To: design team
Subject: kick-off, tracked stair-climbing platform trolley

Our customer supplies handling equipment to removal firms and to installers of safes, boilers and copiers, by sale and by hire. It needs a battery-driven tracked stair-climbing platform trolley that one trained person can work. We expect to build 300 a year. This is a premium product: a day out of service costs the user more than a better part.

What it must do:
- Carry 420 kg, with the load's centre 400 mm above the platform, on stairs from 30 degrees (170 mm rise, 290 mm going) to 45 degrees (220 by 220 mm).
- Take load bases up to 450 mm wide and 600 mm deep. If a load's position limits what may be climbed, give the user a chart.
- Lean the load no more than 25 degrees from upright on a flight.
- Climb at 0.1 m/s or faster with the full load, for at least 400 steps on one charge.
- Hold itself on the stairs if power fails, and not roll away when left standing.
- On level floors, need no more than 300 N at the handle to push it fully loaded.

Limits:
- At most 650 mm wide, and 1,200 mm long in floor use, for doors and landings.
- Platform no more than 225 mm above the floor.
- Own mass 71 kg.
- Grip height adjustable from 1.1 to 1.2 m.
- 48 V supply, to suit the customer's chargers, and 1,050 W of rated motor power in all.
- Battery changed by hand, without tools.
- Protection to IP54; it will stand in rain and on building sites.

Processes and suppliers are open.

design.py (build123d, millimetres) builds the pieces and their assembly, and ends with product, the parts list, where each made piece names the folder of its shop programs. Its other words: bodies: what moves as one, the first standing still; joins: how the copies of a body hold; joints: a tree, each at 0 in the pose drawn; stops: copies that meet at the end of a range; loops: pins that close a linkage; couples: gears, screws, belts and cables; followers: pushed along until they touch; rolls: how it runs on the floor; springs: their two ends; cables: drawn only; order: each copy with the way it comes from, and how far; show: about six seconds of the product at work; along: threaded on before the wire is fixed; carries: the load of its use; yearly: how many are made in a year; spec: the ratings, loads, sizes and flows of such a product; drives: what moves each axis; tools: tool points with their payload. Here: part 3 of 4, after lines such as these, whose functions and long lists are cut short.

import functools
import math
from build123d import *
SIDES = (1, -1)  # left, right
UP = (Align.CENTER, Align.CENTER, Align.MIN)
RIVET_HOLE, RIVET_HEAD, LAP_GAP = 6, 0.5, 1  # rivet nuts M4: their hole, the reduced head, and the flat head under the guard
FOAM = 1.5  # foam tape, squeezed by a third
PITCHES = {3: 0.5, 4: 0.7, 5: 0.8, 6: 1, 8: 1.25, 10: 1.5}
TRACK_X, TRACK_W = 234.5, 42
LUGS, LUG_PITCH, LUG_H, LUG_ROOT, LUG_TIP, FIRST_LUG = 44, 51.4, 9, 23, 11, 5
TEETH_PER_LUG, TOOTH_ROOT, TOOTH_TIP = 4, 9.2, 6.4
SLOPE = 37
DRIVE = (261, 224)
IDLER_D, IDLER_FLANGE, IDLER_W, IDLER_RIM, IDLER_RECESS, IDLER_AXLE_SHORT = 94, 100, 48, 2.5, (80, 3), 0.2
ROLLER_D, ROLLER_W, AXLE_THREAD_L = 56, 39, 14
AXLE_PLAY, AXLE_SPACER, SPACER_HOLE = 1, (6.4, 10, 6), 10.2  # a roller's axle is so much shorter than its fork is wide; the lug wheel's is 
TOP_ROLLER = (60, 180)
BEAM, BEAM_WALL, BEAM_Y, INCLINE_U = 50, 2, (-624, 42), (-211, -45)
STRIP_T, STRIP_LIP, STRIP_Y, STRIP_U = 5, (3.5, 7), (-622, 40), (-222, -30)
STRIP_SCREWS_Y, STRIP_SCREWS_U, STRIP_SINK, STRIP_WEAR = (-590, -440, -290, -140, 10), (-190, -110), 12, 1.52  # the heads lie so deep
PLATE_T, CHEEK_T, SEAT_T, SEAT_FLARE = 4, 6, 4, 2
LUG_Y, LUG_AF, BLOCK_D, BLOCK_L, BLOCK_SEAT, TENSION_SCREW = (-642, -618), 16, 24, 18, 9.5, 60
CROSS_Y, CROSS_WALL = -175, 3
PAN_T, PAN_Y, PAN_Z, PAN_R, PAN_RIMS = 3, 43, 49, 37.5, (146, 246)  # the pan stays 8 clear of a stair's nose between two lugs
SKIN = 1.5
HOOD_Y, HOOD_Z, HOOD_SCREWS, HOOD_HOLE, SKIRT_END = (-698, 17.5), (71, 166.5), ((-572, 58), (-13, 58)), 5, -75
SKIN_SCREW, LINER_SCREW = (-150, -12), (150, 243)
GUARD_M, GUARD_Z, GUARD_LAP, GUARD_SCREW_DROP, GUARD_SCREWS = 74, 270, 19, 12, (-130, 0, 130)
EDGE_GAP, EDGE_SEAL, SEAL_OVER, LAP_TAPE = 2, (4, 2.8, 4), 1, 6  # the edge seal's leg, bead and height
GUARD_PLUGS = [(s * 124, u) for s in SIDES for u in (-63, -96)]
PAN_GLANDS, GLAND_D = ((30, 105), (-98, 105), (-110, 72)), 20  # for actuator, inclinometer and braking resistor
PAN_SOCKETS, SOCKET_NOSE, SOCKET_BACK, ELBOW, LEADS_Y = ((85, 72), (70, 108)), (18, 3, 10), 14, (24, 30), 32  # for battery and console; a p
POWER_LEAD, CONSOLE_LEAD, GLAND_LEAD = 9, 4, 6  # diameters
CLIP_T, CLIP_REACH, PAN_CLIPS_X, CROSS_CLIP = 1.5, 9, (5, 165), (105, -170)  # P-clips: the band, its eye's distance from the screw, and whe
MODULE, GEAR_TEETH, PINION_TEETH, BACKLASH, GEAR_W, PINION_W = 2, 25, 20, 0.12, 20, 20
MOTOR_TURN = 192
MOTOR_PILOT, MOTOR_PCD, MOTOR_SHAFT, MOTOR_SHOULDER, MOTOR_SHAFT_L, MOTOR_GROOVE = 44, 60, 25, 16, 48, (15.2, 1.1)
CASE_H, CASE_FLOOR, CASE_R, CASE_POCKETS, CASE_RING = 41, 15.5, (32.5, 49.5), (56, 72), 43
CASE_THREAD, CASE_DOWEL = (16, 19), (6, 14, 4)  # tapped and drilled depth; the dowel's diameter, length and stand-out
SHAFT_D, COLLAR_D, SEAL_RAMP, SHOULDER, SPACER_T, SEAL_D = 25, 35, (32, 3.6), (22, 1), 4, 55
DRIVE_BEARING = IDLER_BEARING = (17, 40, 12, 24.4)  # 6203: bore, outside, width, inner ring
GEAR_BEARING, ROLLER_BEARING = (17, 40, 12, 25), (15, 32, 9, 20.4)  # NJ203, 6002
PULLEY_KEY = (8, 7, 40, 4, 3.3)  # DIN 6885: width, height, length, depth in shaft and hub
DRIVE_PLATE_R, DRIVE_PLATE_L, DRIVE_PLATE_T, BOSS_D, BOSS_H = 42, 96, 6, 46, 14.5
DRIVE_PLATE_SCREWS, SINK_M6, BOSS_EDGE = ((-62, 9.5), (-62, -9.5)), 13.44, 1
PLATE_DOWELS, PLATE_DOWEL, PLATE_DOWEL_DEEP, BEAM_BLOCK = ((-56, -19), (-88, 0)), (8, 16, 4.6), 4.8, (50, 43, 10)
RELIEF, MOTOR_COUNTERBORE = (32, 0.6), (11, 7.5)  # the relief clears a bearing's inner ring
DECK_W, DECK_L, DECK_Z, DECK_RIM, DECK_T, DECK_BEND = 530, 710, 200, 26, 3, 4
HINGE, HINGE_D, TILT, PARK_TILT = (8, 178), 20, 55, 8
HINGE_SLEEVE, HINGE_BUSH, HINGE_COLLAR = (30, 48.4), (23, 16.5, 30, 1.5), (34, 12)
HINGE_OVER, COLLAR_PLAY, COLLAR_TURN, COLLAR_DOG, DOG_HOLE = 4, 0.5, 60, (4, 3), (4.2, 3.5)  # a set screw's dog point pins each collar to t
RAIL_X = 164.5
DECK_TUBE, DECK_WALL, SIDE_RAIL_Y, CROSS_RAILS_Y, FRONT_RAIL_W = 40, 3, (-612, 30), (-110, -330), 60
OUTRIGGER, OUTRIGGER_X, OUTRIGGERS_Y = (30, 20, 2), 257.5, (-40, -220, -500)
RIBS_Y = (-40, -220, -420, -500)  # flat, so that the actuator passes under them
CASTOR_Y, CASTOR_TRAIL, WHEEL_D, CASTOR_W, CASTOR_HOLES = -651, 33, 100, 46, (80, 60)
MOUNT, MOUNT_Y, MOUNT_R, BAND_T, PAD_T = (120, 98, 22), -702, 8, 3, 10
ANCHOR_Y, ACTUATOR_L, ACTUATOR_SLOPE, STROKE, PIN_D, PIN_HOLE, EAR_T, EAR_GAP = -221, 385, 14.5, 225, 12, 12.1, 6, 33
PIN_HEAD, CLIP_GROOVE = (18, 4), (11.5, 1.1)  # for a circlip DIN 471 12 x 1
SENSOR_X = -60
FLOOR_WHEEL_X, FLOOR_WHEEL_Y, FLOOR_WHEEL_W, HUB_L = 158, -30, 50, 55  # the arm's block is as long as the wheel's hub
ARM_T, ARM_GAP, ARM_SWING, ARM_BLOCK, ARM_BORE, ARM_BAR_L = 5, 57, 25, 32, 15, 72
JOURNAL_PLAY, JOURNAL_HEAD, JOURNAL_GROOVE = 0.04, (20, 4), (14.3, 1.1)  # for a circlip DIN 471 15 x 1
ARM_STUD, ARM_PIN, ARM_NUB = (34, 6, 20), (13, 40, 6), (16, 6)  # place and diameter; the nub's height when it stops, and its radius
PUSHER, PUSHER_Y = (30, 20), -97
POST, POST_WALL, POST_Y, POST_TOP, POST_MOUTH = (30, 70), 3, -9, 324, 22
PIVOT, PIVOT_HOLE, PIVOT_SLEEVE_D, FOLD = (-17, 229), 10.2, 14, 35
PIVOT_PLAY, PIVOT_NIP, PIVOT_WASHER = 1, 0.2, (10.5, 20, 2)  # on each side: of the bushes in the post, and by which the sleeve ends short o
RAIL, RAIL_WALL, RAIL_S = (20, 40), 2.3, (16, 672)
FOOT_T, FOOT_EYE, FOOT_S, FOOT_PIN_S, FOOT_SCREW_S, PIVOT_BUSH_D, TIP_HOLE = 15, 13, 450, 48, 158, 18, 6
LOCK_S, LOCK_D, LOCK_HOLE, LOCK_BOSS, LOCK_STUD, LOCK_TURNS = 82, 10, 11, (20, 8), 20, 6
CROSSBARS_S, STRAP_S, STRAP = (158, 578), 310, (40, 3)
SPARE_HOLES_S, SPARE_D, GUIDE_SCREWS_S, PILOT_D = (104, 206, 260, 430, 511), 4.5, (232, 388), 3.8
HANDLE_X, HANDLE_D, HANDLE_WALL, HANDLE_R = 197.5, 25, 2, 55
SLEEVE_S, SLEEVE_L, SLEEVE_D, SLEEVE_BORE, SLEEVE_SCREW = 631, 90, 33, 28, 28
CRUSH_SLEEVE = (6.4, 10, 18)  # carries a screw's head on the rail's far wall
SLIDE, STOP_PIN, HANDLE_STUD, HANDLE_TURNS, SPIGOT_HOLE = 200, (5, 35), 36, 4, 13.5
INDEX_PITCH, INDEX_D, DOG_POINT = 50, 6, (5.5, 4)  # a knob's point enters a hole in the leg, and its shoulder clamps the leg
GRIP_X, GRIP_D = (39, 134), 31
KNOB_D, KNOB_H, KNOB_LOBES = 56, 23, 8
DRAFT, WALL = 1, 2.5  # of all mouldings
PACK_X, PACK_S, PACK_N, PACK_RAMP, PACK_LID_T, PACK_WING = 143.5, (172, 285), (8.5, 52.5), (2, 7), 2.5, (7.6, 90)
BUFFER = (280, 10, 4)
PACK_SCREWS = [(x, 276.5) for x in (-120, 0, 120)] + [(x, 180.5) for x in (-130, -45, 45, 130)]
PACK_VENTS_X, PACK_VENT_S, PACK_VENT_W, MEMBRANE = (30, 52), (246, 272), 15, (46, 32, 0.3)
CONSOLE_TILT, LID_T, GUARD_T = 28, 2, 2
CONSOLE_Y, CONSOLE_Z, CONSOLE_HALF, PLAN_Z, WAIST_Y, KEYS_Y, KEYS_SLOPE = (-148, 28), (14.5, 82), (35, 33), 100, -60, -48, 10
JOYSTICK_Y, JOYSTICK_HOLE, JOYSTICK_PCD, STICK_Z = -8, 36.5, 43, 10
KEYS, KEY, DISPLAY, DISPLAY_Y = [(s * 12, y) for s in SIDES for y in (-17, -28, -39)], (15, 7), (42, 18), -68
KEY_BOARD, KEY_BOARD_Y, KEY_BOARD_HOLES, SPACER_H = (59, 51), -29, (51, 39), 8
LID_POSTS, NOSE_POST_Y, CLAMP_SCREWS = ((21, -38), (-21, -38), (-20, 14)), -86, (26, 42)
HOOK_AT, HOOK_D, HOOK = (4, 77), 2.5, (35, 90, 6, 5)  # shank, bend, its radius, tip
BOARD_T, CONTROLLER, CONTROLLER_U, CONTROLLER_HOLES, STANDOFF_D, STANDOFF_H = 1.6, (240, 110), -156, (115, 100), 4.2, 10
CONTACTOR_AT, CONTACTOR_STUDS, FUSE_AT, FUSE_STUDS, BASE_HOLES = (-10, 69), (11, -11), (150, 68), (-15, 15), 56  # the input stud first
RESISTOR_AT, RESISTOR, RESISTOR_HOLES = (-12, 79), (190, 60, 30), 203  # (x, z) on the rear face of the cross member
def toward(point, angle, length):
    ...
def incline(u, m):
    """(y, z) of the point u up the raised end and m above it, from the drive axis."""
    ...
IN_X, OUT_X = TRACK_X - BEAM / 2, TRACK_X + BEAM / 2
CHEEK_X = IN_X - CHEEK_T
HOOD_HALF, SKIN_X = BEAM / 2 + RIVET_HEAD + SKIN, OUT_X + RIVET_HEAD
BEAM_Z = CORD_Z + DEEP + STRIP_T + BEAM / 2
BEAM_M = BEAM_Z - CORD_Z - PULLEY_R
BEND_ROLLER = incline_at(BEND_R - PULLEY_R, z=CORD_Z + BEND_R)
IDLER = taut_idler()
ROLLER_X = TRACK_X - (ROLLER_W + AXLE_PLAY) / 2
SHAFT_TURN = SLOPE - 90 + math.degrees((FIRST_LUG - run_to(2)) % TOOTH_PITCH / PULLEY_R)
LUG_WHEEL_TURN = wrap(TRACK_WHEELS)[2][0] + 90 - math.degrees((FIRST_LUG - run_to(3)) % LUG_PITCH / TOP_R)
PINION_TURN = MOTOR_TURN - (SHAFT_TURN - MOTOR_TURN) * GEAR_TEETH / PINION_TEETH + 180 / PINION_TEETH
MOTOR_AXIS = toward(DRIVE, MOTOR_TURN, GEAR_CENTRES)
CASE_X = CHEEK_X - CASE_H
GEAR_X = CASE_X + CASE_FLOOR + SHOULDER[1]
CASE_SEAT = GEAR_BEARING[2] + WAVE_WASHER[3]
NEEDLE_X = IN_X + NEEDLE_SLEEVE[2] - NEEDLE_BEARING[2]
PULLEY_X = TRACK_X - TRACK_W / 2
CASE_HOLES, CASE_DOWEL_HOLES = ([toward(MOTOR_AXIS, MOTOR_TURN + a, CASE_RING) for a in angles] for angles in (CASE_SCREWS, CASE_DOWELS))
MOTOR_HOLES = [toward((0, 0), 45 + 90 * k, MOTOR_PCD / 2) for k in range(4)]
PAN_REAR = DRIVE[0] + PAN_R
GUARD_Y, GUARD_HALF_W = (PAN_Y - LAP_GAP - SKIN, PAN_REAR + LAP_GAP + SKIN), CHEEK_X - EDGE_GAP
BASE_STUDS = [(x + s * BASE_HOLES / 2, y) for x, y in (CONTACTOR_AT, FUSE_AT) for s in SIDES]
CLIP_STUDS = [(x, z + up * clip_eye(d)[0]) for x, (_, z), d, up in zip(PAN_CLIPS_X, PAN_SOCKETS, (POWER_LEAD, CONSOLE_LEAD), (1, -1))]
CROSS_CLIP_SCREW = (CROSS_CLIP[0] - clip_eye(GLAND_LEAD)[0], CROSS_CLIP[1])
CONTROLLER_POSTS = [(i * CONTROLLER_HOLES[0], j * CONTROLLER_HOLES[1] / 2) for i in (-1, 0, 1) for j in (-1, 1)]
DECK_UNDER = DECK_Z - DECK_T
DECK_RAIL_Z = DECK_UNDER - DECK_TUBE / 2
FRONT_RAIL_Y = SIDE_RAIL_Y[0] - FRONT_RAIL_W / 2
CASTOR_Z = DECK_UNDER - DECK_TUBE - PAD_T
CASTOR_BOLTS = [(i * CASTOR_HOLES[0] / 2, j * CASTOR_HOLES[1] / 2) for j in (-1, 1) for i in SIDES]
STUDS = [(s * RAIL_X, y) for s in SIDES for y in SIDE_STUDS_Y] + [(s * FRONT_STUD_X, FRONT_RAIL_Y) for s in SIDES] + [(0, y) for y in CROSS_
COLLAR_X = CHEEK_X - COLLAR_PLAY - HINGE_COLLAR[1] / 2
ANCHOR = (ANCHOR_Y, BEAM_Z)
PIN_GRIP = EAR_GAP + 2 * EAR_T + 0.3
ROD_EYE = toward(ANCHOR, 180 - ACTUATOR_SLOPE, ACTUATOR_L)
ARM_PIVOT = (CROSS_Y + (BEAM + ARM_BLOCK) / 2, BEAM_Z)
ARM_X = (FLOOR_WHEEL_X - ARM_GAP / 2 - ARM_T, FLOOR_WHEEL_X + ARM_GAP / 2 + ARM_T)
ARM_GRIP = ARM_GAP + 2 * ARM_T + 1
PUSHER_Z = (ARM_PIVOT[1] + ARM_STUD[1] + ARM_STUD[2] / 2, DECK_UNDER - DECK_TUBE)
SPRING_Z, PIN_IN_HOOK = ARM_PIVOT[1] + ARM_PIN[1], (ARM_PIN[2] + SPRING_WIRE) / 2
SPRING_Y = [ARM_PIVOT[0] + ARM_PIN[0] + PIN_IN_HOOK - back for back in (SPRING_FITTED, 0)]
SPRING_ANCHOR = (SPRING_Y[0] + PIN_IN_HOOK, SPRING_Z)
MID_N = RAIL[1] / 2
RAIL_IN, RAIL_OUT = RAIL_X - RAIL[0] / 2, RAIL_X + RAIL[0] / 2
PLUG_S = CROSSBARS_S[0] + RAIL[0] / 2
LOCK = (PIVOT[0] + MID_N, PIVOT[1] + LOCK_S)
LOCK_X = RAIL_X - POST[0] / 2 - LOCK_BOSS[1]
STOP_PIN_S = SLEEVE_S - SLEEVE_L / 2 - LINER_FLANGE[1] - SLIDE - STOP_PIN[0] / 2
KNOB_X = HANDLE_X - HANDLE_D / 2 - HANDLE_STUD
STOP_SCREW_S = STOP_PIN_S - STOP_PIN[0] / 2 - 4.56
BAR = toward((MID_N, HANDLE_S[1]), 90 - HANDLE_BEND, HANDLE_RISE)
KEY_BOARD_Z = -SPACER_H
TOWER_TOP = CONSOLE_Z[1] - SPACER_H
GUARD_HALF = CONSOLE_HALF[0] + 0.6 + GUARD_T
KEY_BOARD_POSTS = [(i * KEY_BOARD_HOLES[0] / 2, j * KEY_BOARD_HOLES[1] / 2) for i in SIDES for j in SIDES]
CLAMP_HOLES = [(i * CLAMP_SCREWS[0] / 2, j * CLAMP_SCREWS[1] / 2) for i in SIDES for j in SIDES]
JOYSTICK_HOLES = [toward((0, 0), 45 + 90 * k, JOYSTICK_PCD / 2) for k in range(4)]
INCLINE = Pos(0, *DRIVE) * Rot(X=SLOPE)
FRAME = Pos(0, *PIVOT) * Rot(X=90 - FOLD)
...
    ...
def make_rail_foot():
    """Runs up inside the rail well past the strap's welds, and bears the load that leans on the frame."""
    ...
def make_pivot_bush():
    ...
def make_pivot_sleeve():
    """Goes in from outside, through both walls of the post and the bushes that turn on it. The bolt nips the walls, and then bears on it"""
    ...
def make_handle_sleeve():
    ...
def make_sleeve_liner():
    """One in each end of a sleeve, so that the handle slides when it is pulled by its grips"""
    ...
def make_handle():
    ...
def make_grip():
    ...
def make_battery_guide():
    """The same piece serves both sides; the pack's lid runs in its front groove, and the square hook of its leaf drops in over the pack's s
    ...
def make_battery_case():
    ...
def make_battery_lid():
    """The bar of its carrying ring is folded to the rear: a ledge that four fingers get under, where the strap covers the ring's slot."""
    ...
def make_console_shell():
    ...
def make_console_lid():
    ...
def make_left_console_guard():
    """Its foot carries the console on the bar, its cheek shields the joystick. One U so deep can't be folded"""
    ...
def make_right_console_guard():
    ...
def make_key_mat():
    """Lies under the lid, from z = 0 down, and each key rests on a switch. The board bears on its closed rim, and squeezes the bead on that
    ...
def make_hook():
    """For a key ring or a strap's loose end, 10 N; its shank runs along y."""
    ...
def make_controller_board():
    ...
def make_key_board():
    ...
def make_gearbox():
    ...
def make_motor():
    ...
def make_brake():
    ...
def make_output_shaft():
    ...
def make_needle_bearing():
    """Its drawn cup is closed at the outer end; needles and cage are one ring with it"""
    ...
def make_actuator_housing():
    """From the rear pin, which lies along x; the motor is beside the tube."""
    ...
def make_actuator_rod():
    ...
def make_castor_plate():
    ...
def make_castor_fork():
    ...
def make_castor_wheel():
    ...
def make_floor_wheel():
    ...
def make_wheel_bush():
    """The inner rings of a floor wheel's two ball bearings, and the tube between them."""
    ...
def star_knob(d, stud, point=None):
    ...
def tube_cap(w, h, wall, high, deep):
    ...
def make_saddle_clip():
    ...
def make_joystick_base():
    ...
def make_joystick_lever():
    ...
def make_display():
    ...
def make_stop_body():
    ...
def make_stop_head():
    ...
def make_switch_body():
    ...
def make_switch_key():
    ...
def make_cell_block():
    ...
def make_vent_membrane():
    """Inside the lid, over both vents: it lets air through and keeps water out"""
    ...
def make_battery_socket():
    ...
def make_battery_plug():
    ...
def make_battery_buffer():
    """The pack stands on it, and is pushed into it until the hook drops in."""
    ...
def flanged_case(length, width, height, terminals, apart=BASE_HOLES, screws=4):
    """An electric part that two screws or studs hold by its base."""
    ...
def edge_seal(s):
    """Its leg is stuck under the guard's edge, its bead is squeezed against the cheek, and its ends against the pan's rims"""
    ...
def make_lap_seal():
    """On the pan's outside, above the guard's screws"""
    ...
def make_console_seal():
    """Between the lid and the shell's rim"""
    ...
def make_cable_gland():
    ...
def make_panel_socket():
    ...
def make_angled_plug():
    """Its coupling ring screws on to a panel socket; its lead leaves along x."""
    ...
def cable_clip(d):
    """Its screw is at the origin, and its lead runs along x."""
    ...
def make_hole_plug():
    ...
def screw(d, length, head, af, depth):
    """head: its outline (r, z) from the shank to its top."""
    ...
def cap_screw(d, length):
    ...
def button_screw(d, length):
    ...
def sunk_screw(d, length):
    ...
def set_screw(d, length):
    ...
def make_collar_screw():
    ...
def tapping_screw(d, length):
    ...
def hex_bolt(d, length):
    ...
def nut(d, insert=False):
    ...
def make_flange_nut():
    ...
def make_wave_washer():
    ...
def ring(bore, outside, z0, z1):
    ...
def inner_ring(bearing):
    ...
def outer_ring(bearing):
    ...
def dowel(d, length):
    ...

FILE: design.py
def parallel_key(size):
    with BuildPart() as key:
        with BuildSketch():
            SlotOverall(size[2], size[0])
        extrude(amount=size[1])
        chamfer(key.faces().sort_by(Axis.Z)[0].edges() + key.faces().sort_by(Axis.Z)[-1].edges(), 0.3)
    return key.part


def make_shaft_seal():
    r, rim = COLLAR_D / 2, SEAL_D / 2
    with BuildPart() as seal:
        revolve(Plane.XZ * outline((rim, 0), (rim, 7), (r + 1.5, 7), (r + 1.5, 5), (r, 2), (r + 1.6, 0.4), (r + 2.5, 1.5), (r + 2.2, 5), (rim - 1.6, 5), (rim - 1.6, 0)), Axis.Z)
    return seal.part


def make_hinge_bush():
    d, length, flange, t = HINGE_BUSH
    with BuildPart() as bush:
        spin(shouldered((d, t - length, 0), (flange, 0, t)), shouldered((HINGE_D + 0.04, t - length, t)), lead=0.3)
    return bush.part


def circlip(groove):
    with BuildPart() as clip:
        with BuildSketch():
            Circle(0.66 * groove)
            with Locations((0, -0.59 * groove)):
                Rectangle(10, 4)
            Circle(groove / 2, mode=Mode.SUBTRACT)
            Rectangle(3.3, groove, align=(Align.CENTER, Align.MAX), mode=Mode.SUBTRACT)
        extrude(amount=1)
    return clip.part


def rivet_nut(head_d, head_t, closed=False):
    """M4, as it fills its hole; the collar that forms behind the sheet is left off"""
    bore = [(2, -10), (2, -5.5), (2.35, -5.5), (2.35, head_t)]
    end = [(RIVET_HOLE / 2, -15), (0, -15), (0, -13), (2, -13)] if closed else [(RIVET_HOLE / 2, -10), bore[0]]
    with BuildPart() as part:
        revolve(Plane.XZ * outline(*bore[1:], (head_d / 2, head_t), (head_d / 2, 0), (RIVET_HOLE / 2, 0), *end), Axis.Z)
    return part.part


def make_weld_stud():
    with BuildPart() as stud:
        Cylinder(3.75, 1.2, align=UP)
        Cylinder(3, 12, align=UP)
    return stud.part


# Assembly


def outward(s, x, y, z, turn=0):
    """On side s, with z pointing away from the middle and x turned so far from the rear toward the top."""
    return Location(Plane((s * x, y, z), x_dir=(0, *toward((0, 0), turn, 1)), z_dir=(s, 0, 0)))


def inward(s, x, y, z, turn=0):
    return outward(-s, -x, y, z, turn)


def flat(s, x, t, y=0, z=0):
    """A plate drawn in (y, z), on side s from x to x + t."""
    return outward(1, x if s > 0 else -x - t, y, z)


def facing(point, way):
    return Location(Plane(point, z_dir=way))


FLIP = Rot(X=180)
FACES = [(s, x, way) for s in SIDES for x, way in ((OUT_X, 1), (IN_X, -1))]  # both faces of both beams: side, x, and whether it looks out
ROLLERS = [(s, at) for s in SIDES for at in (BEND_ROLLER, TOP_ROLLER)]
CASTOR = Pos(0, CASTOR_Y, CASTOR_Z)
PANEL = CONSOLE * KEY_PANEL
JOYSTICK = CONSOLE * Pos(0, JOYSTICK_Y, CONSOLE_Z[1])
STOP, SWITCH = CONSOLE * STOP_SEAT, CONSOLE * SWITCH_SEAT
PACK = FRAME * Pos(Y=PACK_N[0]) * Rot(Z=180) * Rot(X=90)
SENSOR = Pos(SENSOR_X, CROSS_RAILS_Y[0], DECK_UNDER - DECK_TUBE - RIVET_HEAD) * FLIP

PAN_FLOOR = PAN_Z + PAN_T
GLANDS, PANEL_SOCKETS = ([Pos(x, PAN_Y, z) * Rot(X=90) for x, z in places] for places in (PAN_GLANDS, PAN_SOCKETS))
RESISTOR_SEAT = Pos(RESISTOR_AT[0], CROSS_Y + BEAM / 2, RESISTOR_AT[1]) * Rot(X=-90)
PAN_CLIP_SEATS = [Pos(x, PAN_Y, z) * Rot(X=90) * Rot(Z=turn) for (x, z), turn in zip(CLIP_STUDS, (180, 0))]
CROSS_CLIP_SEAT = Pos(*CROSS_CLIP_SCREW, BEAM_Z + BEAM / 2) * Rot(Z=-90)
LOCK_OUT = LOCK_TURNS * PITCHES[LOCK_D]


def on_face(s, x, way, out, y, z, turn=0):
    """So far off a beam's face, with z pointing away from the beam."""
    return outward(s * way, way * x + out, y, z, turn)


# Where rivet nuts sit, with z pointing out of the wall
HOOD_SEATS = [on_face(s, x, way, 0, *at) for s, x, way in FACES for at in HOOD_SCREWS[:2 if way > 0 else 1]]
LONG_STRIP_SEATS = [Pos(s * TRACK_X, y, BEAM_Z - BEAM / 2) * FLIP for s in SIDES for y in STRIP_SCREWS_Y]
SHORT_STRIP_SEATS = [INCLINE * Pos(s * TRACK_X, u, BEAM_M - BEAM / 2) * FLIP for s in SIDES for u in STRIP_SCREWS_U]
SKIN_SEATS = [outward(s, OUT_X, *incline(*SKIN_SCREW)) for s in SIDES]
SENSOR_SEATS = [SENSOR * Pos(s * BASE_HOLES / 2, 0, -RIVET_HEAD) for s in SIDES]
GUARD_SEATS = [facing((x, y, z - GUARD_SCREW_DROP), (0, way, 0)) for y, z, way in zip((PAN_Y, PAN_REAR), PAN_RIMS, (-1, 1)) for x in GUARD_SCREWS]

if __name__ == "__main__":
    make = functools.cache(lambda function, *sizes: function(*sizes))
    roller_seats = [ROLLER_X, ROLLER_X + ROLLER_W - ROLLER_BEARING[2]]
    idler_seats = [(BEAM - IDLER_W) / 2 + IDLER_RECESS[1], (BEAM + IDLER_W) / 2 - IDLER_RECESS[1] - IDLER_BEARING[2]]
    gear_seat = CASE_X + CASE_FLOOR - GEAR_BEARING[2]
    journals = [inward(s, ARM_X[0], *at) for s in SIDES for at in (ARM_PIVOT, (FLOOR_WHEEL_Y, WHEEL_D / 2))]
    spacers = [outward(s, PULLEY_X + TRACK_W, *DRIVE) for s in SIDES]
    spacers += [place for s in SIDES for place in (outward(s, IN_X, *IDLER), inward(s, OUT_X, *IDLER))]
    collars = [outward(s, COLLAR_X, *HINGE, COLLAR_TURN) for s in SIDES]
    pins = [outward(1, EAR_GAP / 2 + EAR_T, *at) for at in (ANCHOR, ROD_EYE)]
    assembly = Compound(children=[
        *[Pos(s * TRACK_X, 0, BEAM_Z) * make(make_track_beam) for s in SIDES],  # Track beam
        *[INCLINE * Pos(s * TRACK_X, 0, BEAM_M) * make(make_incline_beam) for s in SIDES],  # Incline beam
        *[INCLINE * flat(s, OUT_X - BEAM_WALL - BEAM_BLOCK[2], BEAM_BLOCK[2]) * make(make_beam_block) for s in SIDES],  # Beam block
        Pos(0, CROSS_Y, BEAM_Z) * make_cross_member(),  # Cross member-1
        *[flat(s, EAR_GAP / 2, EAR_T, *ANCHOR) * make(make_anchor_ear) for s in SIDES],  # Anchor ear
        flat(1, CHEEK_X, CHEEK_T) * make_left_cheek(),  # Left cheek-1
        flat(-1, CHEEK_X, CHEEK_T) * make_right_cheek(),  # Right cheek-1
        *[flat(s, OUT_X, PLATE_T) * make(make_bend_plate) for s in SIDES],  # Bend plate
        *[flat(s, x - SEAT_T * (way > 0), SEAT_T, *BEND_ROLLER) * make(make_axle_seat) for s, x, way in FACES],  # Axle seat
        *[flat(s, x - PLATE_T * (way < 0), PLATE_T) * make(make_tension_plate) for s, x, way in FACES],  # Tension plate
        *[Pos(s * (x + way * (PLATE_T + LUG_AF / 2)), LUG_Y[1], IDLER[1]) * Rot(X=90) * Rot(Z=30) * make(make_tension_lug) for s, x, way in FACES],  # Tension lug
        Location() * make_belly_pan(),  # Belly pan-1
        Pos(TRACK_X, 0, 0) * make_left_track_hood(),  # Left track hood-1
        Pos(-TRACK_X, 0, 0) * make_right_track_hood(),  # Right track hood-1
        *[flat(s, TRACK_X - HOOD_HALF, SKIN) * make(make_track_skirt) for s in SIDES],  # Track skirt
        *[seat * make(rivet_nut, 6.9, RIVET_HEAD) for seat in (*HOOD_SEATS, *LONG_STRIP_SEATS, *SHORT_STRIP_SEATS, *SKIN_SEATS, *SENSOR_SEATS)],  # Rivet nut
        *[seat * Pos(Z=RIVET_HEAD + SKIN) * make(button_screw, 4, 12) for seat in HOOD_SEATS],  # Hood screw
        Pos(CHEEK_X, 0, 0) * make_left_cheek_top(),  # Left cheek top-1
        Pos(-CHEEK_X, 0, 0) * make_right_cheek_top(),  # Right cheek top-1
        *[flat(s, SKIN_X, SKIN) * make(make_cheek_skin) for s in SIDES],  # Cheek skin
        *[flat(s, CHEEK_X - SKIN, SKIN) * make(make_cheek_liner) for s in SIDES],  # Cheek liner
        *[seat * Pos(Z=RIVET_HEAD + SKIN) * make(button_screw, 4, 12) for seat in SKIN_SEATS],  # Skin screw
        *[inward(s, CHEEK_X - SKIN, *LINER_SCREW) * make(button_screw, 4, 8) for s in SIDES],  # Liner screw
        Location() * make_motor_guard(),  # Motor guard-1
        outward(1, GUARD_HALF_W, 0, 0) * edge_seal(1),  # Left edge seal-1
        outward(1, -GUARD_HALF_W, 0, 0) * edge_seal(-1),  # Right edge seal-1
        *[Pos(0, y, z) * make(make_lap_seal) for y, z in zip((PAN_Y - FOAM, PAN_REAR), PAN_RIMS)],  # Lap seal
        *[seat * make(rivet_nut, 9, LAP_GAP, True) for seat in GUARD_SEATS],  # Closed rivet nut
        *[seat * Pos(Z=LAP_GAP + SKIN) * make(button_screw, 4, 12) for seat in GUARD_SEATS],  # Guard screw
        *[INCLINE * Pos(x, u, GUARD_M) * make(make_hole_plug) for x, u in GUARD_PLUGS],  # Hole plug
        *[place * make(make_cable_gland) for place in GLANDS],  # Cable gland
        PANEL_SOCKETS[0] * make(make_panel_socket),  # Power socket-1
        PANEL_SOCKETS[1] * make(make_panel_socket),  # Console socket-1
        PANEL_SOCKETS[0] * Rot(Z=180) * make(make_angled_plug),  # Power plug-1
        PANEL_SOCKETS[1] * make(make_angled_plug),  # Console plug-1
        *[place * Pos(Z=-PAN_T) * FLIP * make(nut, GLAND_D) for place in (*GLANDS, *PANEL_SOCKETS)],  # Gland nut
        *[Pos(s * TRACK_X, 0, BEAM_Z - BEAM / 2) * make(make_long_wear_strip) for s in SIDES],  # Long wear strip
        *[INCLINE * Pos(s * TRACK_X, 0, BEAM_M - BEAM / 2) * make(make_short_wear_strip) for s in SIDES],  # Short wear strip
        *[seat * Pos(Z=STRIP_T - STRIP_WEAR) * make(sunk_screw, 4, 16) for seat in LONG_STRIP_SEATS],  # Long strip screw
        *[seat * Pos(Z=STRIP_T - STRIP_WEAR) * make(sunk_screw, 4, 16) for seat in SHORT_STRIP_SEATS],  # Short strip screw
        *[flat(s, PULLEY_X, TRACK_W) * make(make_track) for s in SIDES],  # Track
        *[outward(s, ROLLER_X, *BEND_ROLLER) * make(make_roller) for s in SIDES],  # Roller
        *[outward(s, ROLLER_X, *TOP_ROLLER, LUG_WHEEL_TURN) * make(make_lug_wheel) for s in SIDES],  # Lug wheel
        *[outward(s, IN_X, *at) * make(make_roller_axle) for s, at in ROLLERS],  # Roller axle
        *[outward(s, x, *at) * make(inner_ring, ROLLER_BEARING) for s, at in ROLLERS for x in roller_seats],  # Roller bearing inner
        *[outward(s, x, *at) * make(outer_ring, ROLLER_BEARING) for s, at in ROLLERS for x in roller_seats],  # Roller bearing outer
        *[inward(s, CHEEK_X, *at) * make(sunk_screw, 6, 16) for s, at in ROLLERS],  # Inner roller screw
        *[outward(s, OUT_X - AXLE_PLAY, *TOP_ROLLER) * make(ring, *AXLE_SPACER[:2], 0, AXLE_SPACER[2]) for s in SIDES],  # Axle spacer
        *[outward(s, OUT_X - AXLE_PLAY + AXLE_SPACER[2], *TOP_ROLLER) * make(button_screw, 6, 16) for s in SIDES],  # Outer roller screw
        *[outward(s, TRACK_X - IDLER_W / 2, *IDLER) * make(make_idler) for s in SIDES],  # Idler
        *[outward(s, IN_X + IDLER_AXLE_SHORT, *IDLER) * make(make_idler_axle) for s in SIDES],  # Idler axle
        *[outward(s, IN_X + z, *IDLER) * make(inner_ring, IDLER_BEARING) for s in SIDES for z in idler_seats],  # Idler bearing inner
        *[outward(s, IN_X + z, *IDLER) * make(outer_ring, IDLER_BEARING) for s in SIDES for z in idler_seats],  # Idler bearing outer
        *[on_face(*face, PLATE_T, *IDLER) * make(make_tension_block) for face in FACES],  # Tension block
        *[on_face(*face, PLATE_T + BLOCK_SEAT, *IDLER) * make(cap_screw, 8, 25) for face in FACES],  # Block screw
        *[Pos(s * (x + way * (PLATE_T + LUG_AF / 2)), IDLER[0] + BLOCK_D / 2 + TENSION_SCREW, IDLER[1]) * Rot(X=-90) * make(set_screw, 8, TENSION_SCREW) for s, x, way in FACES],  # Tension screw
        *[Pos(s * (x + way * (PLATE_T + LUG_AF / 2)), LUG_Y[0], IDLER[1]) * Rot(X=90) * Rot(Z=30) * make(nut, 8) for s, x, way in FACES],  # Tension nut
        *[outward(s, CASE_X, *DRIVE, MOTOR_TURN) * make(make_gear_case) for s in SIDES],  # Gear case
        *[outward(s, IN_X, *at) * make(sunk_screw, 6, 20) for s in SIDES for at in CASE_HOLES],  # Case screw
        *[inward(s, CHEEK_X + CASE_DOWEL[2], *at) * make(dowel, *CASE_DOWEL[:2]) for s in SIDES for at in CASE_DOWEL_HOLES],  # Case dowel
        *[outward(s, CASE_X, *MOTOR_AXIS, MOTOR_TURN) * make(make_gearbox) for s in SIDES],  # Gearbox
        *[outward(s, CASE_X, *MOTOR_AXIS, MOTOR_TURN) * make(make_motor) for s in SIDES],  # Motor
        *[outward(s, CASE_X, *MOTOR_AXIS, MOTOR_TURN) * make(make_brake) for s in SIDES],  # Brake
        *[outward(s, CASE_X, *MOTOR_AXIS, PINION_TURN) * make(make_output_shaft) for s in SIDES],  # Output shaft
        *[outward(s, CASE_X + CASE_FLOOR - MOTOR_COUNTERBORE[1], *MOTOR_AXIS, MOTOR_TURN) * Pos(*at) * make(cap_screw, 6, 16) for s in SIDES for at in MOTOR_HOLES],  # Motor screw
        *[outward(s, CASE_X + MOTOR_SHOULDER, *MOTOR_AXIS, PINION_TURN) * make(make_pinion) for s in SIDES],  # Pinion
        *[outward(s, CASE_X + MOTOR_SHOULDER + PINION_W + 0.05, *MOTOR_AXIS, PINION_TURN) * make(circlip, MOTOR_GROOVE[0]) for s in SIDES],  # Pinion clip
        *[outward(s, NEEDLE_X, *MOTOR_AXIS) * make(make_needle_sleeve) for s in SIDES],  # Needle sleeve
        *[outward(s, NEEDLE_X, *MOTOR_AXIS) * make(make_needle_bearing) for s in SIDES],  # Needle bearing
        *[outward(s, GEAR_X, *DRIVE, SHAFT_TURN) * make(make_drive_shaft) for s in SIDES],  # Drive shaft
        *[outward(s, CASE_X + CASE_FLOOR - CASE_SEAT, *DRIVE) * make(make_wave_washer) for s in SIDES],  # Wave washer
        *[outward(s, PULLEY_X, *DRIVE, SHAFT_TURN) * make(make_pulley) for s in SIDES],  # Pulley
        *[outward(s, TRACK_X, *DRIVE, SHAFT_TURN) * Pos(X=SHAFT_D / 2 - PULLEY_KEY[3]) * Rot(Y=90) * make(parallel_key, PULLEY_KEY) for s in SIDES],  # Pulley key
        *[place * make(make_shaft_spacer) for place in spacers],  # Shaft spacer
        *[outward(s, gear_seat, *DRIVE) * make(inner_ring, GEAR_BEARING) for s in SIDES],  # Gear bearing inner
        *[outward(s, gear_seat, *DRIVE) * make(outer_ring, GEAR_BEARING) for s in SIDES],  # Gear bearing outer
        *[outward(s, OUT_X, *DRIVE) * make(inner_ring, DRIVE_BEARING) for s in SIDES],  # Drive bearing inner
        *[outward(s, OUT_X, *DRIVE) * make(outer_ring, DRIVE_BEARING) for s in SIDES],  # Drive bearing outer
        *[outward(s, CHEEK_X, *DRIVE) * make(make_shaft_seal) for s in SIDES],  # Shaft seal
        *[outward(s, OUT_X, *DRIVE, SLOPE) * make(make_drive_plate) for s in SIDES],  # Drive plate
        *[outward(s, OUT_X + DRIVE_PLATE_T, *incline(*at)) * make(sunk_screw, 6, 16) for s in SIDES for at in DRIVE_PLATE_SCREWS],  # Drive plate screw
        *[inward(s, OUT_X + PLATE_DOWEL[2], *incline(*at)) * make(dowel, *PLATE_DOWEL[:2]) for s in SIDES for at in PLATE_DOWELS],  # Plate dowel
        BOARD * make_controller_board(),  # Controller board-1
        *[BOARD * Pos(*at, -STANDOFF_H) * make(ring, 3, STANDOFF_D, 0, STANDOFF_H) for at in CONTROLLER_POSTS],  # Standoff
        *[BOARD * Pos(*at, BOARD_T) * make(button_screw, 3, 6) for at in CONTROLLER_POSTS],  # Board screw
        Pos(*CONTACTOR_AT, PAN_FLOOR) * flanged_case(42, 40, 46, CONTACTOR_STUDS),  # Contactor-1
        Pos(*FUSE_AT, PAN_FLOOR) * flanged_case(44, 22, 24, FUSE_STUDS),  # Fuse holder-1
        RESISTOR_SEAT * flanged_case(*RESISTOR, (), RESISTOR_HOLES, 5),  # Braking resistor-1
        *[RESISTOR_SEAT * Pos(s * RESISTOR_HOLES / 2, 0, 3) * make(button_screw, 5, 10) for s in SIDES],  # Resistor screw
        *[Pos(*at, PAN_Z) * make(dowel, 4, 12) for at in BASE_STUDS],  # Base stud
        *[Pos(*at, PAN_FLOOR + 3) * make(nut, 4, True) for at in BASE_STUDS],  # Base nut
        PAN_CLIP_SEATS[0] * cable_clip(POWER_LEAD),  # Power clip-1
        *[seat * Pos(Z=-PAN_T) * make(dowel, 4, 12) for seat in PAN_CLIP_SEATS],  # Clip stud
        *[seat * Pos(Z=CLIP_T) * make(nut, 4, True) for seat in PAN_CLIP_SEATS],  # Clip nut
        CROSS_CLIP_SEAT * cable_clip(GLAND_LEAD),  # Actuator clip-1
        CROSS_CLIP_SEAT * Pos(Z=CLIP_T) * make(button_screw, 5, 10),  # Actuator clip screw-1
        outward(1, 0, *HINGE, COLLAR_TURN) * make_hinge_shaft(),  # Hinge shaft-1
        *[place * Pos(Z=-HINGE_COLLAR[1] / 2) * make(make_hinge_collar) for place in collars],  # Hinge collar
        *[place * facing((HINGE_COLLAR[0] / 2 - 0.02, 0, 0), (1, 0, 0)) * make(make_collar_screw) for place in collars],  # Collar screw
        Pos(0, 0, DECK_Z) * make_deck_sheet(),  # Deck sheet-1
        *[Pos(*at, DECK_UNDER) * FLIP * make(make_weld_stud) for at in STUDS],  # Deck stud
        *[Pos(x, y, DECK_UNDER - DECK_WALL) * FLIP * make(make_flange_nut) for x, y in STUDS],  # Deck nut
        *[Pos(s * RAIL_X, 0, DECK_RAIL_Z) * make(make_deck_side_rail) for s in SIDES],  # Deck side rail
        *[Pos(0, y, DECK_RAIL_Z) * make(make_deck_cross_rail) for y in CROSS_RAILS_Y],  # Deck cross rail
        Pos(0, FRONT_RAIL_Y, DECK_RAIL_Z) * make_deck_front_rail(),  # Deck front rail-1
        Pos(0, FRONT_RAIL_Y - (FRONT_RAIL_W + OUTRIGGER[0]) / 2, DECK_UNDER - OUTRIGGER[1] / 2) * make_deck_nose_bar(),  # Deck nose bar-1
        *[Pos(0, y, DECK_UNDER - OUTRIGGER[1] / 2) * make(make_deck_rib) for y in RIBS_Y],  # Deck rib
        *[Pos(s * RAIL_X, SIDE_RAIL_Y[1], DECK_RAIL_Z) * Rot(X=-90) * make(tube_cap, DECK_TUBE, DECK_TUBE, DECK_WALL, 3, 5) for s in SIDES],  # Side rail cap
        *[outward(s, RAIL_X + DECK_TUBE / 2, FRONT_RAIL_Y, DECK_RAIL_Z) * make(tube_cap, FRONT_RAIL_W, DECK_TUBE, DECK_WALL, 3, 8) for s in SIDES],  # Front rail cap
        *[Pos(s * (OUTRIGGER_X + RAIL_X + DECK_TUBE / 2) / 2, y, DECK_UNDER - OUTRIGGER[1] / 2) * make(make_outrigger) for s in SIDES for y in OUTRIGGERS_Y],  # Outrigger
        *[flat(s, EAR_GAP / 2, EAR_T, *ROD_EYE) * make(make_rod_ear) for s in SIDES],  # Rod ear
        *[Pos(s * RAIL_X, PUSHER_Y, PUSHER_Z[0]) * make(make_pusher) for s in SIDES],  # Pusher
        CASTOR * make_castor_pad(),  # Castor pad-1
        Pos(0, MOUNT_Y, CASTOR_Z + PAD_T) * make_castor_band(),  # Castor band-1
        *[outward(s, RAIL_X - HINGE_SLEEVE[1] / 2, *HINGE) * make(make_hinge_sleeve) for s in SIDES],  # Hinge sleeve
        *[place(s, RAIL_X + way * HINGE_SLEEVE[1] / 2, *HINGE) * make(make_hinge_bush) for s in SIDES for place, way in ((outward, 1), (inward, -1))],  # Hinge bush
        *[Pos(s * RAIL_X, POST_Y, 0) * make(make_post) for s in SIDES],  # Post
        *[outward(s, LOCK_X, *LOCK) * make(make_lock_boss) for s in SIDES],  # Lock boss
        *[inward(s, LOCK_X - LOCK_OUT, *LOCK) * make(star_knob, LOCK_D, LOCK_STUD) for s in SIDES],  # Lock knob
        *[outward(s, FLOOR_WHEEL_X, *ARM_PIVOT) * make(make_arm_block) for s in SIDES],  # Arm block
        *[flat(s, x, PLATE_T, *SPRING_ANCHOR) * make(make_spring_lug) for s in SIDES for x in (ARM_X[0], ARM_X[1] - PLATE_T)],  # Spring lug
        *[flat(s, x, ARM_T, *ARM_PIVOT) * make(make_arm_plate) for s in SIDES for x in (ARM_X[0], ARM_X[1] - ARM_T)],  # Arm plate
        *[outward(1, s * FLOOR_WHEEL_X, *ARM_PIVOT) * Pos(*ARM_STUD[:2]) * make(make_arm_stud) for s in SIDES],  # Arm stud
        *[outward(1, s * FLOOR_WHEEL_X, *at) * make(make_arm_pin) for at in ((ARM_PIVOT[0] + ARM_PIN[0], SPRING_Z), SPRING_ANCHOR) for s in SIDES],  # Arm pin
        *[place * make(make_arm_journal) for place in journals],  # Arm journal
        *[place * Pos(Z=-ARM_GRIP - 1.05) * make(circlip, JOURNAL_GROOVE[0]) for place in journals],  # Journal clip
        *[Pos(s * FLOOR_WHEEL_X, SPRING_Y[0], SPRING_Z) * Rot(X=-90) * Rot(Z=90) * make(make_arm_spring) for s in SIDES],  # Arm spring
        *[outward(s, FLOOR_WHEEL_X, FLOOR_WHEEL_Y, WHEEL_D / 2) * make(make_floor_wheel) for s in SIDES],  # Floor wheel
        *[outward(s, FLOOR_WHEEL_X, FLOOR_WHEEL_Y, WHEEL_D / 2) * make(make_wheel_bush) for s in SIDES],  # Wheel bush
        CASTOR * make_castor_plate(),  # Castor plate-1
        CASTOR * make_castor_fork(),  # Castor fork-1
        outward(1, 0, CASTOR_Y + CASTOR_TRAIL, WHEEL_D / 2) * make_castor_wheel(),  # Castor wheel-1
        *[CASTOR * Pos(*at, -3) * FLIP * make(hex_bolt, 8, 12) for at in CASTOR_BOLTS],  # Castor bolt
        SENSOR * flanged_case(42, 34, 18, ()),  # Deck inclinometer-1
        *[SENSOR * Pos(s * BASE_HOLES / 2, 0, 3) * make(button_screw, 4, 16) for s in SIDES],  # Sensor screw
        ACTUATOR * make_actuator_housing(),  # Actuator housing-1
        ACTUATOR * make_actuator_rod(),  # Actuator rod-1
        *[place * make(make_actuator_pin) for place in pins],  # Actuator pin
        *[place * Pos(Z=-PIN_GRIP - 1.05) * make(circlip, CLIP_GROOVE[0]) for place in pins],  # Circlip
        *[place(s, RAIL_X + way * POST[0] / 2, *PIVOT) * make(ring, *PIVOT_WASHER[:2], 0, PIVOT_WASHER[2]) for s in SIDES for place, way in ((outward, 1), (inward, -1))],  # Pivot washer
        *[outward(s, RAIL_X + POST[0] / 2 + PIVOT_WASHER[2], *PIVOT) * make(hex_bolt, 10, 50) for s in SIDES],  # Pivot bolt
        *[inward(s, RAIL_X - POST[0] / 2 - PIVOT_WASHER[2], *PIVOT) * make(nut, 10, True) for s in SIDES],  # Pivot nut
        *[outward(s, RAIL_X, *PIVOT) * make(make_pivot_sleeve) for s in SIDES],  # Pivot sleeve
        *[FRAME * Pos(s * RAIL_X, MID_N, 0) * Rot(Z=90 - 90 * s) * make(make_frame_rail) for s in SIDES],  # Frame rail
        FRAME * Pos(0, MID_N, CROSSBARS_S[0]) * Rot(Y=-90) * make_lower_crossbar(),  # Lower crossbar-1
        FRAME * Pos(0, MID_N, CROSSBARS_S[1]) * Rot(Y=-90) * make_upper_crossbar(),  # Upper crossbar-1
        FRAME * Pos(0, STRAP[1] / 2, STRAP_S) * make_strap(),  # Strap-1
        *[FRAME * flat(s, RAIL_X - FOOT_T / 2, FOOT_T) * make(make_rail_foot) for s in SIDES],  # Rail foot
        *[FRAME * outward(s, RAIL_IN, MID_N, FOOT_PIN_S) * make(dowel, 8, RAIL[0]) for s in SIDES],  # Foot pin
        *[FRAME * outward(s, RAIL_OUT, MID_N, FOOT_SCREW_S) * make(button_screw, 8, 16) for s in SIDES],  # Foot screw
        *[place(s, RAIL_X + way * FOOT_T / 2, *PIVOT) * make(make_pivot_bush) for s in SIDES for place, way in ((outward, 1), (inward, -1))],  # Pivot bush
        *[FRAME * Pos(s * RAIL_X, MID_N, RAIL_S[1]) * make(tube_cap, *RAIL, RAIL_WALL, 9, 8) for s in SIDES],  # Rail cap
        *[FRAME * Pos(s * HANDLE_X, MID_N, SLEEVE_S) * Rot(Y=90 - 90 * s) * make(make_handle_sleeve) for s in SIDES],  # Handle sleeve
        *[FRAME * facing((s * HANDLE_X, MID_N, SLEEVE_S + k * SLEEVE_L / 2), (0, 0, k)) * make(make_sleeve_liner) for s in SIDES for k in SIDES],  # Sleeve liner
        *[FRAME * inward(s, RAIL_OUT - RAIL_WALL, MID_N, SLEEVE_S + k * SLEEVE_SCREW) * make(ring, *CRUSH_SLEEVE[:2], 0, CRUSH_SLEEVE[2]) for s in SIDES for k in SIDES],  # Crush sleeve
        *[FRAME * inward(s, RAIL_OUT - RAIL_WALL - CRUSH_SLEEVE[2], MID_N, SLEEVE_S + k * SLEEVE_SCREW) * make(button_screw, 6, 30) for s in SIDES for k in SIDES],  # Sleeve screw

        *[FRAME * inward(s, KNOB_X, MID_N, SLEEVE_S) * make(star_knob, 8, HANDLE_STUD, DOG_POINT) for s in SIDES],  # Handle knob
        *[FRAME * outward(s, RAIL_OUT, MID_N, STOP_SCREW_S) * make(tapping_screw, 4.8, 9.5) for s in SIDES],  # Stop screw
        *[FRAME * inward(s, RAIL_IN, MID_N, 0, 90 + 90 * s) * make(make_battery_guide) for s in SIDES],  # Battery guide
        *[FRAME * inward(s, RAIL_IN - WALL, MID_N, at) * make(tapping_screw, 4.8, 9.5) for s in SIDES for at in GUIDE_SCREWS_S],  # Guide screw
        *[seat * make(cable_clip, CONSOLE_LEAD) for seat in (FRAME * outward(1, RAIL_OUT, MID_N, GUIDE_SCREWS_S[0], -90), PAN_CLIP_SEATS[1])],  # Cable clip
        FRAME * outward(1, RAIL_OUT + CLIP_T, MID_N, GUIDE_SCREWS_S[0]) * make(tapping_screw, 4.8, 9.5),  # Clip screw-1
        FRAME * Pos(0, MID_N, PLUG_S) * make_battery_plug(),  # Battery plug-1
        *[FRAME * Pos(s * BASE_HOLES / 2, MID_N, PLUG_S + 3) * make(sunk_screw, 4, 12) for s in SIDES],  # Plug screw
        *[FRAME * Pos(s * BASE_HOLES / 2, MID_N, PLUG_S - RAIL_WALL) * FLIP * make(nut, 4, True) for s in SIDES],  # Plug nut
        FRAME * Pos(0, 1, PLUG_S) * make_battery_buffer(),  # Battery buffer-1
        PACK * make_battery_case(),  # Battery case-1
        PACK * Pos(Z=-PACK_LID_T) * make_battery_lid(),  # Battery lid-1
        PACK * Pos(sum(PACK_VENTS_X) / 2, sum(PACK_VENT_S) / 2) * make_vent_membrane(),  # Vent membrane-1
        PACK * make_cell_block(),  # Cell block-1
        FRAME * Pos(0, MID_N, PACK_S[0]) * make_battery_socket(),  # Battery socket-1
        *[FRAME * facing((x, PACK_N[0] - PACK_LID_T, s), (0, -1, 0)) * make(screw, 3, 12, ((1.5, -1.5), (3, 0)), 2, 1) for x, s in PACK_SCREWS],  # Battery screw
        FRAME * make_handle(),  # Handle-1
        *[FRAME * inward(s, HANDLE_X + HANDLE_D / 2, MID_N, STOP_PIN_S) * make(dowel, *STOP_PIN) for s in SIDES],  # Stop pin
        *[FRAME * outward(s, GRIP_X[0], *BAR) * make(make_grip) for s in SIDES],  # Grip
        CONSOLE * make_console_shell(),  # Console shell-1
        CONSOLE * make_console_lid(),  # Console lid-1
        CONSOLE * make_console_seal(),  # Console seal-1
        CONSOLE * make_left_console_guard(),  # Left console guard-1
        CONSOLE * make_right_console_guard(),  # Right console guard-1
        *[place * FLIP * make(ring, 3, STANDOFF_D, 0, SPACER_H) for place in [*[CONSOLE * Pos(*at, CONSOLE_Z[1]) for at in LID_POSTS], *[PANEL * Pos(x, KEY_BOARD_Y + y) for x, y in KEY_BOARD_POSTS], PANEL * Pos(0, NOSE_POST_Y)]],  # Lid standoff
        *[CONSOLE * seat * Pos(Z=-WALL) * FLIP * make(button_screw, 3, 8) for seat in [*[Pos(*at, TOWER_TOP) for at in LID_POSTS], NOSE_SEAT]],  # Lid screw
        *[CONSOLE * Pos(*at, CONSOLE_Z[0]) * FLIP * make(ring, 5, 6, -8, 0) for at in CLAMP_HOLES],  # Insert
        *[CONSOLE * Pos(s * CLAMP_SCREWS[0] / 2, 0, 0) * make(make_saddle_clip) for s in SIDES],  # Saddle clip
        *[CONSOLE * Pos(s * CLAMP_SCREWS[0] / 2, 0, -HANDLE_D / 2 - 1.5) * FLIP * make(tapping_screw, 4.8, 9.5) for s in SIDES],  # Saddle screw
        *[CONSOLE * Pos(*at, HANDLE_D / 2 - 2) * FLIP * make(button_screw, 5, 12) for at in CLAMP_HOLES],  # Clamp screw
        JOYSTICK * make_joystick_base(),  # Joystick base-1
        JOYSTICK * Pos(Z=STICK_Z) * make_joystick_lever(),  # Joystick lever-1
        *[JOYSTICK * Pos(*at, -LID_T) * FLIP * make(button_screw, 3, 6) for at in JOYSTICK_HOLES],  # Joystick screw
        PANEL * Pos(Z=-LID_T) * make_key_mat(),  # Key mat-1
        PANEL * Pos(0, DISPLAY_Y, -LID_T) * make_display(),  # Display-1
        PANEL * Pos(0, KEY_BOARD_Y, KEY_BOARD_Z - BOARD_T) * make_key_board(),  # Key board-1
        *[PANEL * Pos(x, KEY_BOARD_Y + y, KEY_BOARD_Z - BOARD_T) * FLIP * make(button_screw, 3, 6) for x, y in KEY_BOARD_POSTS],  # Key board screw
        STOP * make_stop_body(),  # Stop button body-1
        STOP * make_stop_head(),  # Stop button head-1
        STOP * ring(16, 21, -WALL - 4, -WALL),  # Stop button nut-1
        SWITCH * make_switch_body(),  # Key switch body-1
        SWITCH * make_switch_key(),  # Key switch key-1
        SWITCH * ring(12, 16, -WALL - 3, -WALL),  # Key switch nut-1
        CONSOLE * Pos(-GUARD_HALF - HOOK_D / 2, *HOOK_AT) * make_hook(),  # Hook-1
    ])


BLUE, SILVER, BLACK = "#24478f paint", "#c4c6c8 paint", "black plastic"
STEEL, SHEET, ALUMINIUM = "mild steel S235", "steel DC01", "aluminium 6061-T6"


def made(material, finish, *names, **more):
    return {n: {"folder": n.lower().replace(" ", "_"), "material": material, "finish": finish, **more} for n in names}


def standard(size, *names):
    plated = {"finish": "zinc steel"} if size.startswith("ISO") else {}
    return {n: {"bought": size, **plated} for n in names}


def bought(name, what, material, finish, grams, **more):
    return {name: {"bought": what, "material": material, "finish": finish, "grams": grams, **more}}


def thread(d, start, end, male=False, pitch=None):
    return {"male": male, "d": d, "pitch": pitch or PITCHES[d], "from": list(start), "to": list(end)}


def copies(name, *numbers):
    return [f"{name}-{k}" for k in numbers]


def every(name, count):
    return copies(name, *range(1, count + 1))


def share(name, k, count):
    """The k-th run of so many copies."""
    return copies(name, *range((k - 1) * count + 1, k * count + 1))


def one_each(k, *names):
    return [f"{n}-{k}" for n in names]


def point(place, *at):
    return [round(v, 3) for v in (place * Pos(*at)).position]


def way(place, *along):
    return [round(v, 5) for v in (place * Pos(*along)).position - place.position]


GEARMOTOR = "brushless planetary gear motor 48 V 400 W, 80:1, 37.5 rpm, 90 N m, 140 N m peak, 2500 N radial, splined shaft with a hardened and ground end, with Hall sensors and 2 N m spring brake"
LINEAR = f"electric linear actuator 48 V 250 W, 10000 N, 10 mm/s, stroke {STROKE}, self-locking, with end switches, IP66"
SWIVEL = "heavy swivel castor, top plate 100 x 84, 100 x 46 polyurethane, 300 kg"
RUNNER = f"heavy-duty wheel {WHEEL_D} x {FLOOR_WHEEL_W}, cast polyurethane on aluminium, two ball bearings, bore {ARM_BORE}, hub {HUB_L}, 450 kg"
ROLLERS_NJ = "cylindrical roller bearing NJ203, 17 x 40 x 12, 14.3 kN static"
STICK = "two-axis Hall joystick 5 V, spring return, with boot"
MUSHROOM = "emergency stop button 16 mm, 30 mm head, twist release, 2 NC, 48 V 2 A"
KEY_SWITCH = "key switch 12 mm, off and on, 48 V 2 A, IP65"
BLADES = "keyed blade connector for battery docks, self-aligning, two poles, 60 V 50 A"
ROUND_PLUGS = {"Power": "2 poles, 60 V 40 A", "Console": "7 poles, 60 V 3 A"}

pieces = {
    # welded by MIG in a jig, then powder coated
    **made(STEEL, SILVER, "Beam block", "Anchor ear", "Left cheek", "Right cheek", "Bend plate", "Axle seat", "Tension plate", "Tension lug", "Spring lug"),
    **made("structural steel S355", SILVER, "Belly pan", "Track beam", "Incline beam", "Cross member", "Arm block", "Arm plate", "Arm stud", "Arm pin", "Deck side rail", "Deck cross rail", "Deck front rail",
           "Deck nose bar", "Deck rib", "Outrigger", "Rod ear", "Pusher", "Castor pad", "Castor band", "Hinge sleeve", "Post", "Lock boss"),
    **made(SHEET, BLUE, "Left track hood", "Right track hood", "Track skirt", "Left cheek top", "Right cheek top", "Cheek skin", "Cheek liner", "Motor guard"),
    **made("aluminium 5052-H32", "brushed aluminium", "Deck sheet"),
    **made("spring steel", "zinc steel", "Arm spring"),
    **made("HDPE", "#d4d6d6 plastic", "Long wear strip", "Short wear strip"),  # UHMW-PE
    **made(ALUMINIUM, "aluminium", "Roller", "Lug wheel", "Idler", "Pulley", "Gear case", "Drive plate", "Rail foot", "Strap", "Frame rail", "Lower crossbar", "Upper crossbar"),
    **made("free-cutting steel 11SMnPb30", "zinc steel", "Roller axle", "Idler axle", "Tension block", "Shaft spacer", "Hinge collar", "Arm journal", "Pivot sleeve", "Needle sleeve"),
    **made("case-hardening steel 16MnCr5", "blackened steel", "Drive shaft", "Pinion"),
    **made("alloy steel 42CrMo4", "zinc steel", "Hinge shaft", "Actuator pin"),
    **made("aluminium 6063-T6", "aluminium", "Handle sleeve", "Handle"),
    **made("acetal (POM)", BLACK, "Pivot bush", "Sleeve liner"),
    **made("PC-ABS V0", "#24478f plastic", "Battery guide", "Battery case"),
    **made("aluminium 5052-H32", BLUE, "Battery lid"),
    **made("PC-ABS", "#262626 plastic", "Console shell"),
    **made("aluminium 5052-H32", "#2b2b2b paint", "Console lid"),
    **made("silicone", "#383838 rubber", "Key mat"),
    **made(STEEL, "#222222 paint", "Left console guard", "Right console guard", "Hook"),
    **made("FR4", "green", "Controller board", "Key board"),
    **bought("Track", f"endless lugged timing belt, steel cords, {TRACK_W} wide, {LUGS * TEETH_PER_LUG} nylon-faced teeth, 6000 N", "rubber", "black rubber", 1350),
    **bought("Gearbox", GEARMOTOR, "steel", "steel", 1900, threads=[thread(6, (*p, 0), (*p, -12)) for p in MOTOR_HOLES]),
    **bought("Motor", GEARMOTOR, "steel", "black paint", 1700),
    **bought("Brake", GEARMOTOR, "steel", "zinc steel", 600),
    **bought("Output shaft", GEARMOTOR, "steel", "steel", 190),
    **bought("Gear bearing inner", ROLLERS_NJ, "bearing steel 100Cr6", "bright steel", 18),
    **bought("Gear bearing outer", ROLLERS_NJ, "bearing steel 100Cr6", "bright steel", 52),
    **bought("Needle bearing", "closed needle bearing BK1612, 16 x 22 x 12", "case-hardened sheet steel", "bright steel", 14),
    **bought("Actuator housing", LINEAR, "aluminium", "black paint", 3500),
    **bought("Actuator rod", LINEAR, "stainless steel", "chrome", 1150),
    **bought("Castor plate", SWIVEL, "zinc steel", "zinc steel", 330),
    **bought("Castor fork", SWIVEL, "zinc steel", "zinc steel", 400),
    **bought("Castor wheel", SWIVEL, "polyurethane", "#27324d plastic", 380),
    **bought("Floor wheel", RUNNER, "polyurethane", "#27324d plastic", 520),
    **bought("Wheel bush", RUNNER, "bearing steel 100Cr6", "bright steel", 60),
    **bought("Lock knob", f"star knob {KNOB_D}, M{LOCK_D}x{LOCK_STUD} stud of class 8.8", "pa6, glass-filled", BLACK, 56, threads=[thread(LOCK_D, (0, 0, 0), (0, 0, -LOCK_STUD), True)]),
    **bought("Handle knob", f"star knob {KNOB_D}, M8x{HANDLE_STUD + DOG_POINT[1]} stud with a dog point", "pa6, glass-filled", BLACK, 54, threads=[thread(8, (0, 0, 0), (0, 0, -HANDLE_STUD), True)]),
    **bought("Grip", f"rubber grip sleeve for 25 mm tube, {GRIP_X[1] - GRIP_X[0]} long", "rubber", "#24478f rubber", 25),
    **bought("Rail cap", "ribbed end plug for tube 40 x 20", "LDPE", "#24478f plastic", 7),
    **bought("Side rail cap", "ribbed end plug for tube 40 x 40", "LDPE", BLACK, 8),
    **bought("Front rail cap", "ribbed end plug for tube 60 x 40", "LDPE", BLACK, 11),
    **bought("Axle spacer", "steel spacer 10 x 6.4 x 6, zinc plated", "zinc steel", "zinc steel", 2.2),
    **bought("Crush sleeve", "aluminium spacer 10 x 6.4 x 18", "aluminium", "aluminium", 2.3),
    **{n: bought(n, "self-adhesive EPDM foam edge profile, bead 2.8 x 4", "foam", "black rubber", 2)[n] for n in ("Left edge seal", "Right edge seal")},
    **bought("Lap seal", f"self-adhesive EPDM foam tape {LAP_TAPE} x {FOAM}", "foam", "black rubber", 0.6),
    **bought("Console seal", f"self-adhesive EPDM foam tape {WALL} x {FOAM}", "foam", "black rubber", 0.3),
    **bought("Rivet nut", "blind rivet nut M4, reduced head, sheet 0.5-3, steel", "zinc steel", "zinc steel", 1.1, threads=[thread(4, (0, 0, -5.5), (0, 0, -10))]),
    **bought("Closed rivet nut", "sealed blind rivet nut M4, flat head, closed end, steel", "zinc steel", "zinc steel", 2.2, threads=[thread(4, (0, 0, -5.5), (0, 0, -13))]),
    **bought("Saddle clip", "two-hole saddle clip for 25 mm tube", "zinc steel", "zinc steel", 15),
    **bought("Joystick base", STICK, "pa6", "#262626 plastic", 60, threads=[thread(3, (*p, 0), (*p, 4)) for p in JOYSTICK_HOLES]),
    **bought("Joystick lever", STICK, "pa6", "#262626 plastic", 10),
    **bought("Display", "OLED display module 5 V, I2C, window 42 x 18", "glass", "black glass", 8),
    **bought("Stop button body", MUSHROOM, "pa6", BLACK, 10, threads=[thread(16, (0, 0, 0), (0, 0, -10), True, 1)]),
    **bought("Stop button head", MUSHROOM, "pa6", "red plastic", 6),
    **bought("Stop button nut", MUSHROOM, "pa6", "grey plastic", 1.5, threads=[thread(16, (0, 0, -WALL), (0, 0, -WALL - 4), pitch=1)]),
    **bought("Key switch body", KEY_SWITCH, "zinc", "chrome", 14, threads=[thread(12, (0, 0, 0), (0, 0, -10), True, 1)]),
    **bought("Key switch key", KEY_SWITCH, "brass", "chrome", 5),
    **bought("Key switch nut", KEY_SWITCH, "brass", "chrome", 2, threads=[thread(12, (0, 0, -WALL), (0, 0, -WALL - 3), pitch=1)]),
    **bought("Cell block", "lithium-ion battery 48 V 6 Ah, 13S2P 18650, charged to 53.3 V, 40 A, 60 A peak, with fuse, protection board and thermistor", "lithium cells", "#2f7fb0 plastic", 1400),
    **bought("Vent membrane", f"self-adhesive vent membrane {MEMBRANE[0]} x {MEMBRANE[1]}, acrylic copolymer on nylon fleece, IP67", "pa6", BLACK, 0.4),
    **bought("Battery socket", BLADES, "pa6", BLACK, 18),
    **bought("Battery plug", BLADES + ", plug", "pa6", BLACK, 20),
    **bought("Battery buffer", f"self-adhesive EPDM sponge strip {BUFFER[1]} x {BUFFER[2]}", "foam", "black rubber", 2),
    **bought("Braking resistor", "aluminium-clad braking resistor 10 ohm 300 W, 215 x 60 x 30, IP65, with a thermal switch that opens at 150 C, 48 V 2 A", "aluminium", "aluminium", 700),
    **bought("Contactor", "sealed DC contactor 60 A, coil 48 V 3 W", "pa6", BLACK, 170),
    **bought("Fuse holder", "bolt-down fuse holder with 40 A 58 V fuse, studs 30 apart", "pa6", BLACK, 45),
    **bought("Deck inclinometer", "inclinometer 5 V, 90 degrees, IP67", "aluminium", "black paint", 50),
    **bought("Cable gland", "nylon cable gland M20 with a sealing insert for a 6 mm lead", "pa6", BLACK, 9, threads=[thread(GLAND_D, (0, 0, 0), (0, 0, -8), True, 1.5)]),
    **{f"{n} socket": bought(n, f"keyed circular panel socket M20, IP67, {poles}", "pa6", BLACK, 16,
                             threads=[thread(GLAND_D, (0, 0, 0), (0, 0, -SOCKET_BACK), True, 1.5), thread(SOCKET_NOSE[0], *[(0, 0, z) for z in SOCKET_NOSE[1:]], True, 1)])[n] for n, poles in ROUND_PLUGS.items()},
    **{f"{n} plug": bought(n, f"keyed circular angled plug with coupling ring, IP67, {poles}", "pa6", BLACK, 22,
                           threads=[thread(SOCKET_NOSE[0], (0, 0, SOCKET_NOSE[1] + 0.5), (0, 0, SOCKET_NOSE[2]), pitch=1)])[n] for n, poles in ROUND_PLUGS.items()},
    **bought("Gland nut", "nylon gland locknut M20", "pa6", BLACK, 2, threads=[thread(GLAND_D, (0, 0, 0), (0, 0, 4), pitch=1.5)]),
    **{n: bought(n, f"nylon P-clip {d} mm, 10 wide, M5", "pa6", BLACK, 1)[n] for n, d in (("Cable clip", CONSOLE_LEAD), ("Power clip", POWER_LEAD), ("Actuator clip", GLAND_LEAD))},
    **bought("Hole plug", "nylon snap-in plug for a 4 mm hole", "pa6", BLACK, 0.1),
    **bought("Shaft seal", f"rotary shaft seal {COLLAR_D} x {SEAL_D} x 7, type A, nbr", "rubber", "black rubber", 18),
    **bought("Wave washer", "wave spring washer for bearing 6203, 39.4 x 33 x 0.4, 60 N", "spring steel", "bright steel", 1.1, flexible=True),
    **bought("Hinge bush", "flanged composite bush 20 x 23 x 16.5, flange 30", "mild steel strip with sintered bronze and PTFE lining", "tin-plated steel", 16),
    **bought("Circlip", "shaft circlip DIN 471 12 x 1, groove 11.5 x 1.1", "spring steel", "blackened spring steel", 0.5, flexible=True),
    **bought("Pinion clip", "shaft circlip DIN 471 16 x 1, groove 15.2 x 1.1", "spring steel", "blackened spring steel", 0.8, flexible=True),
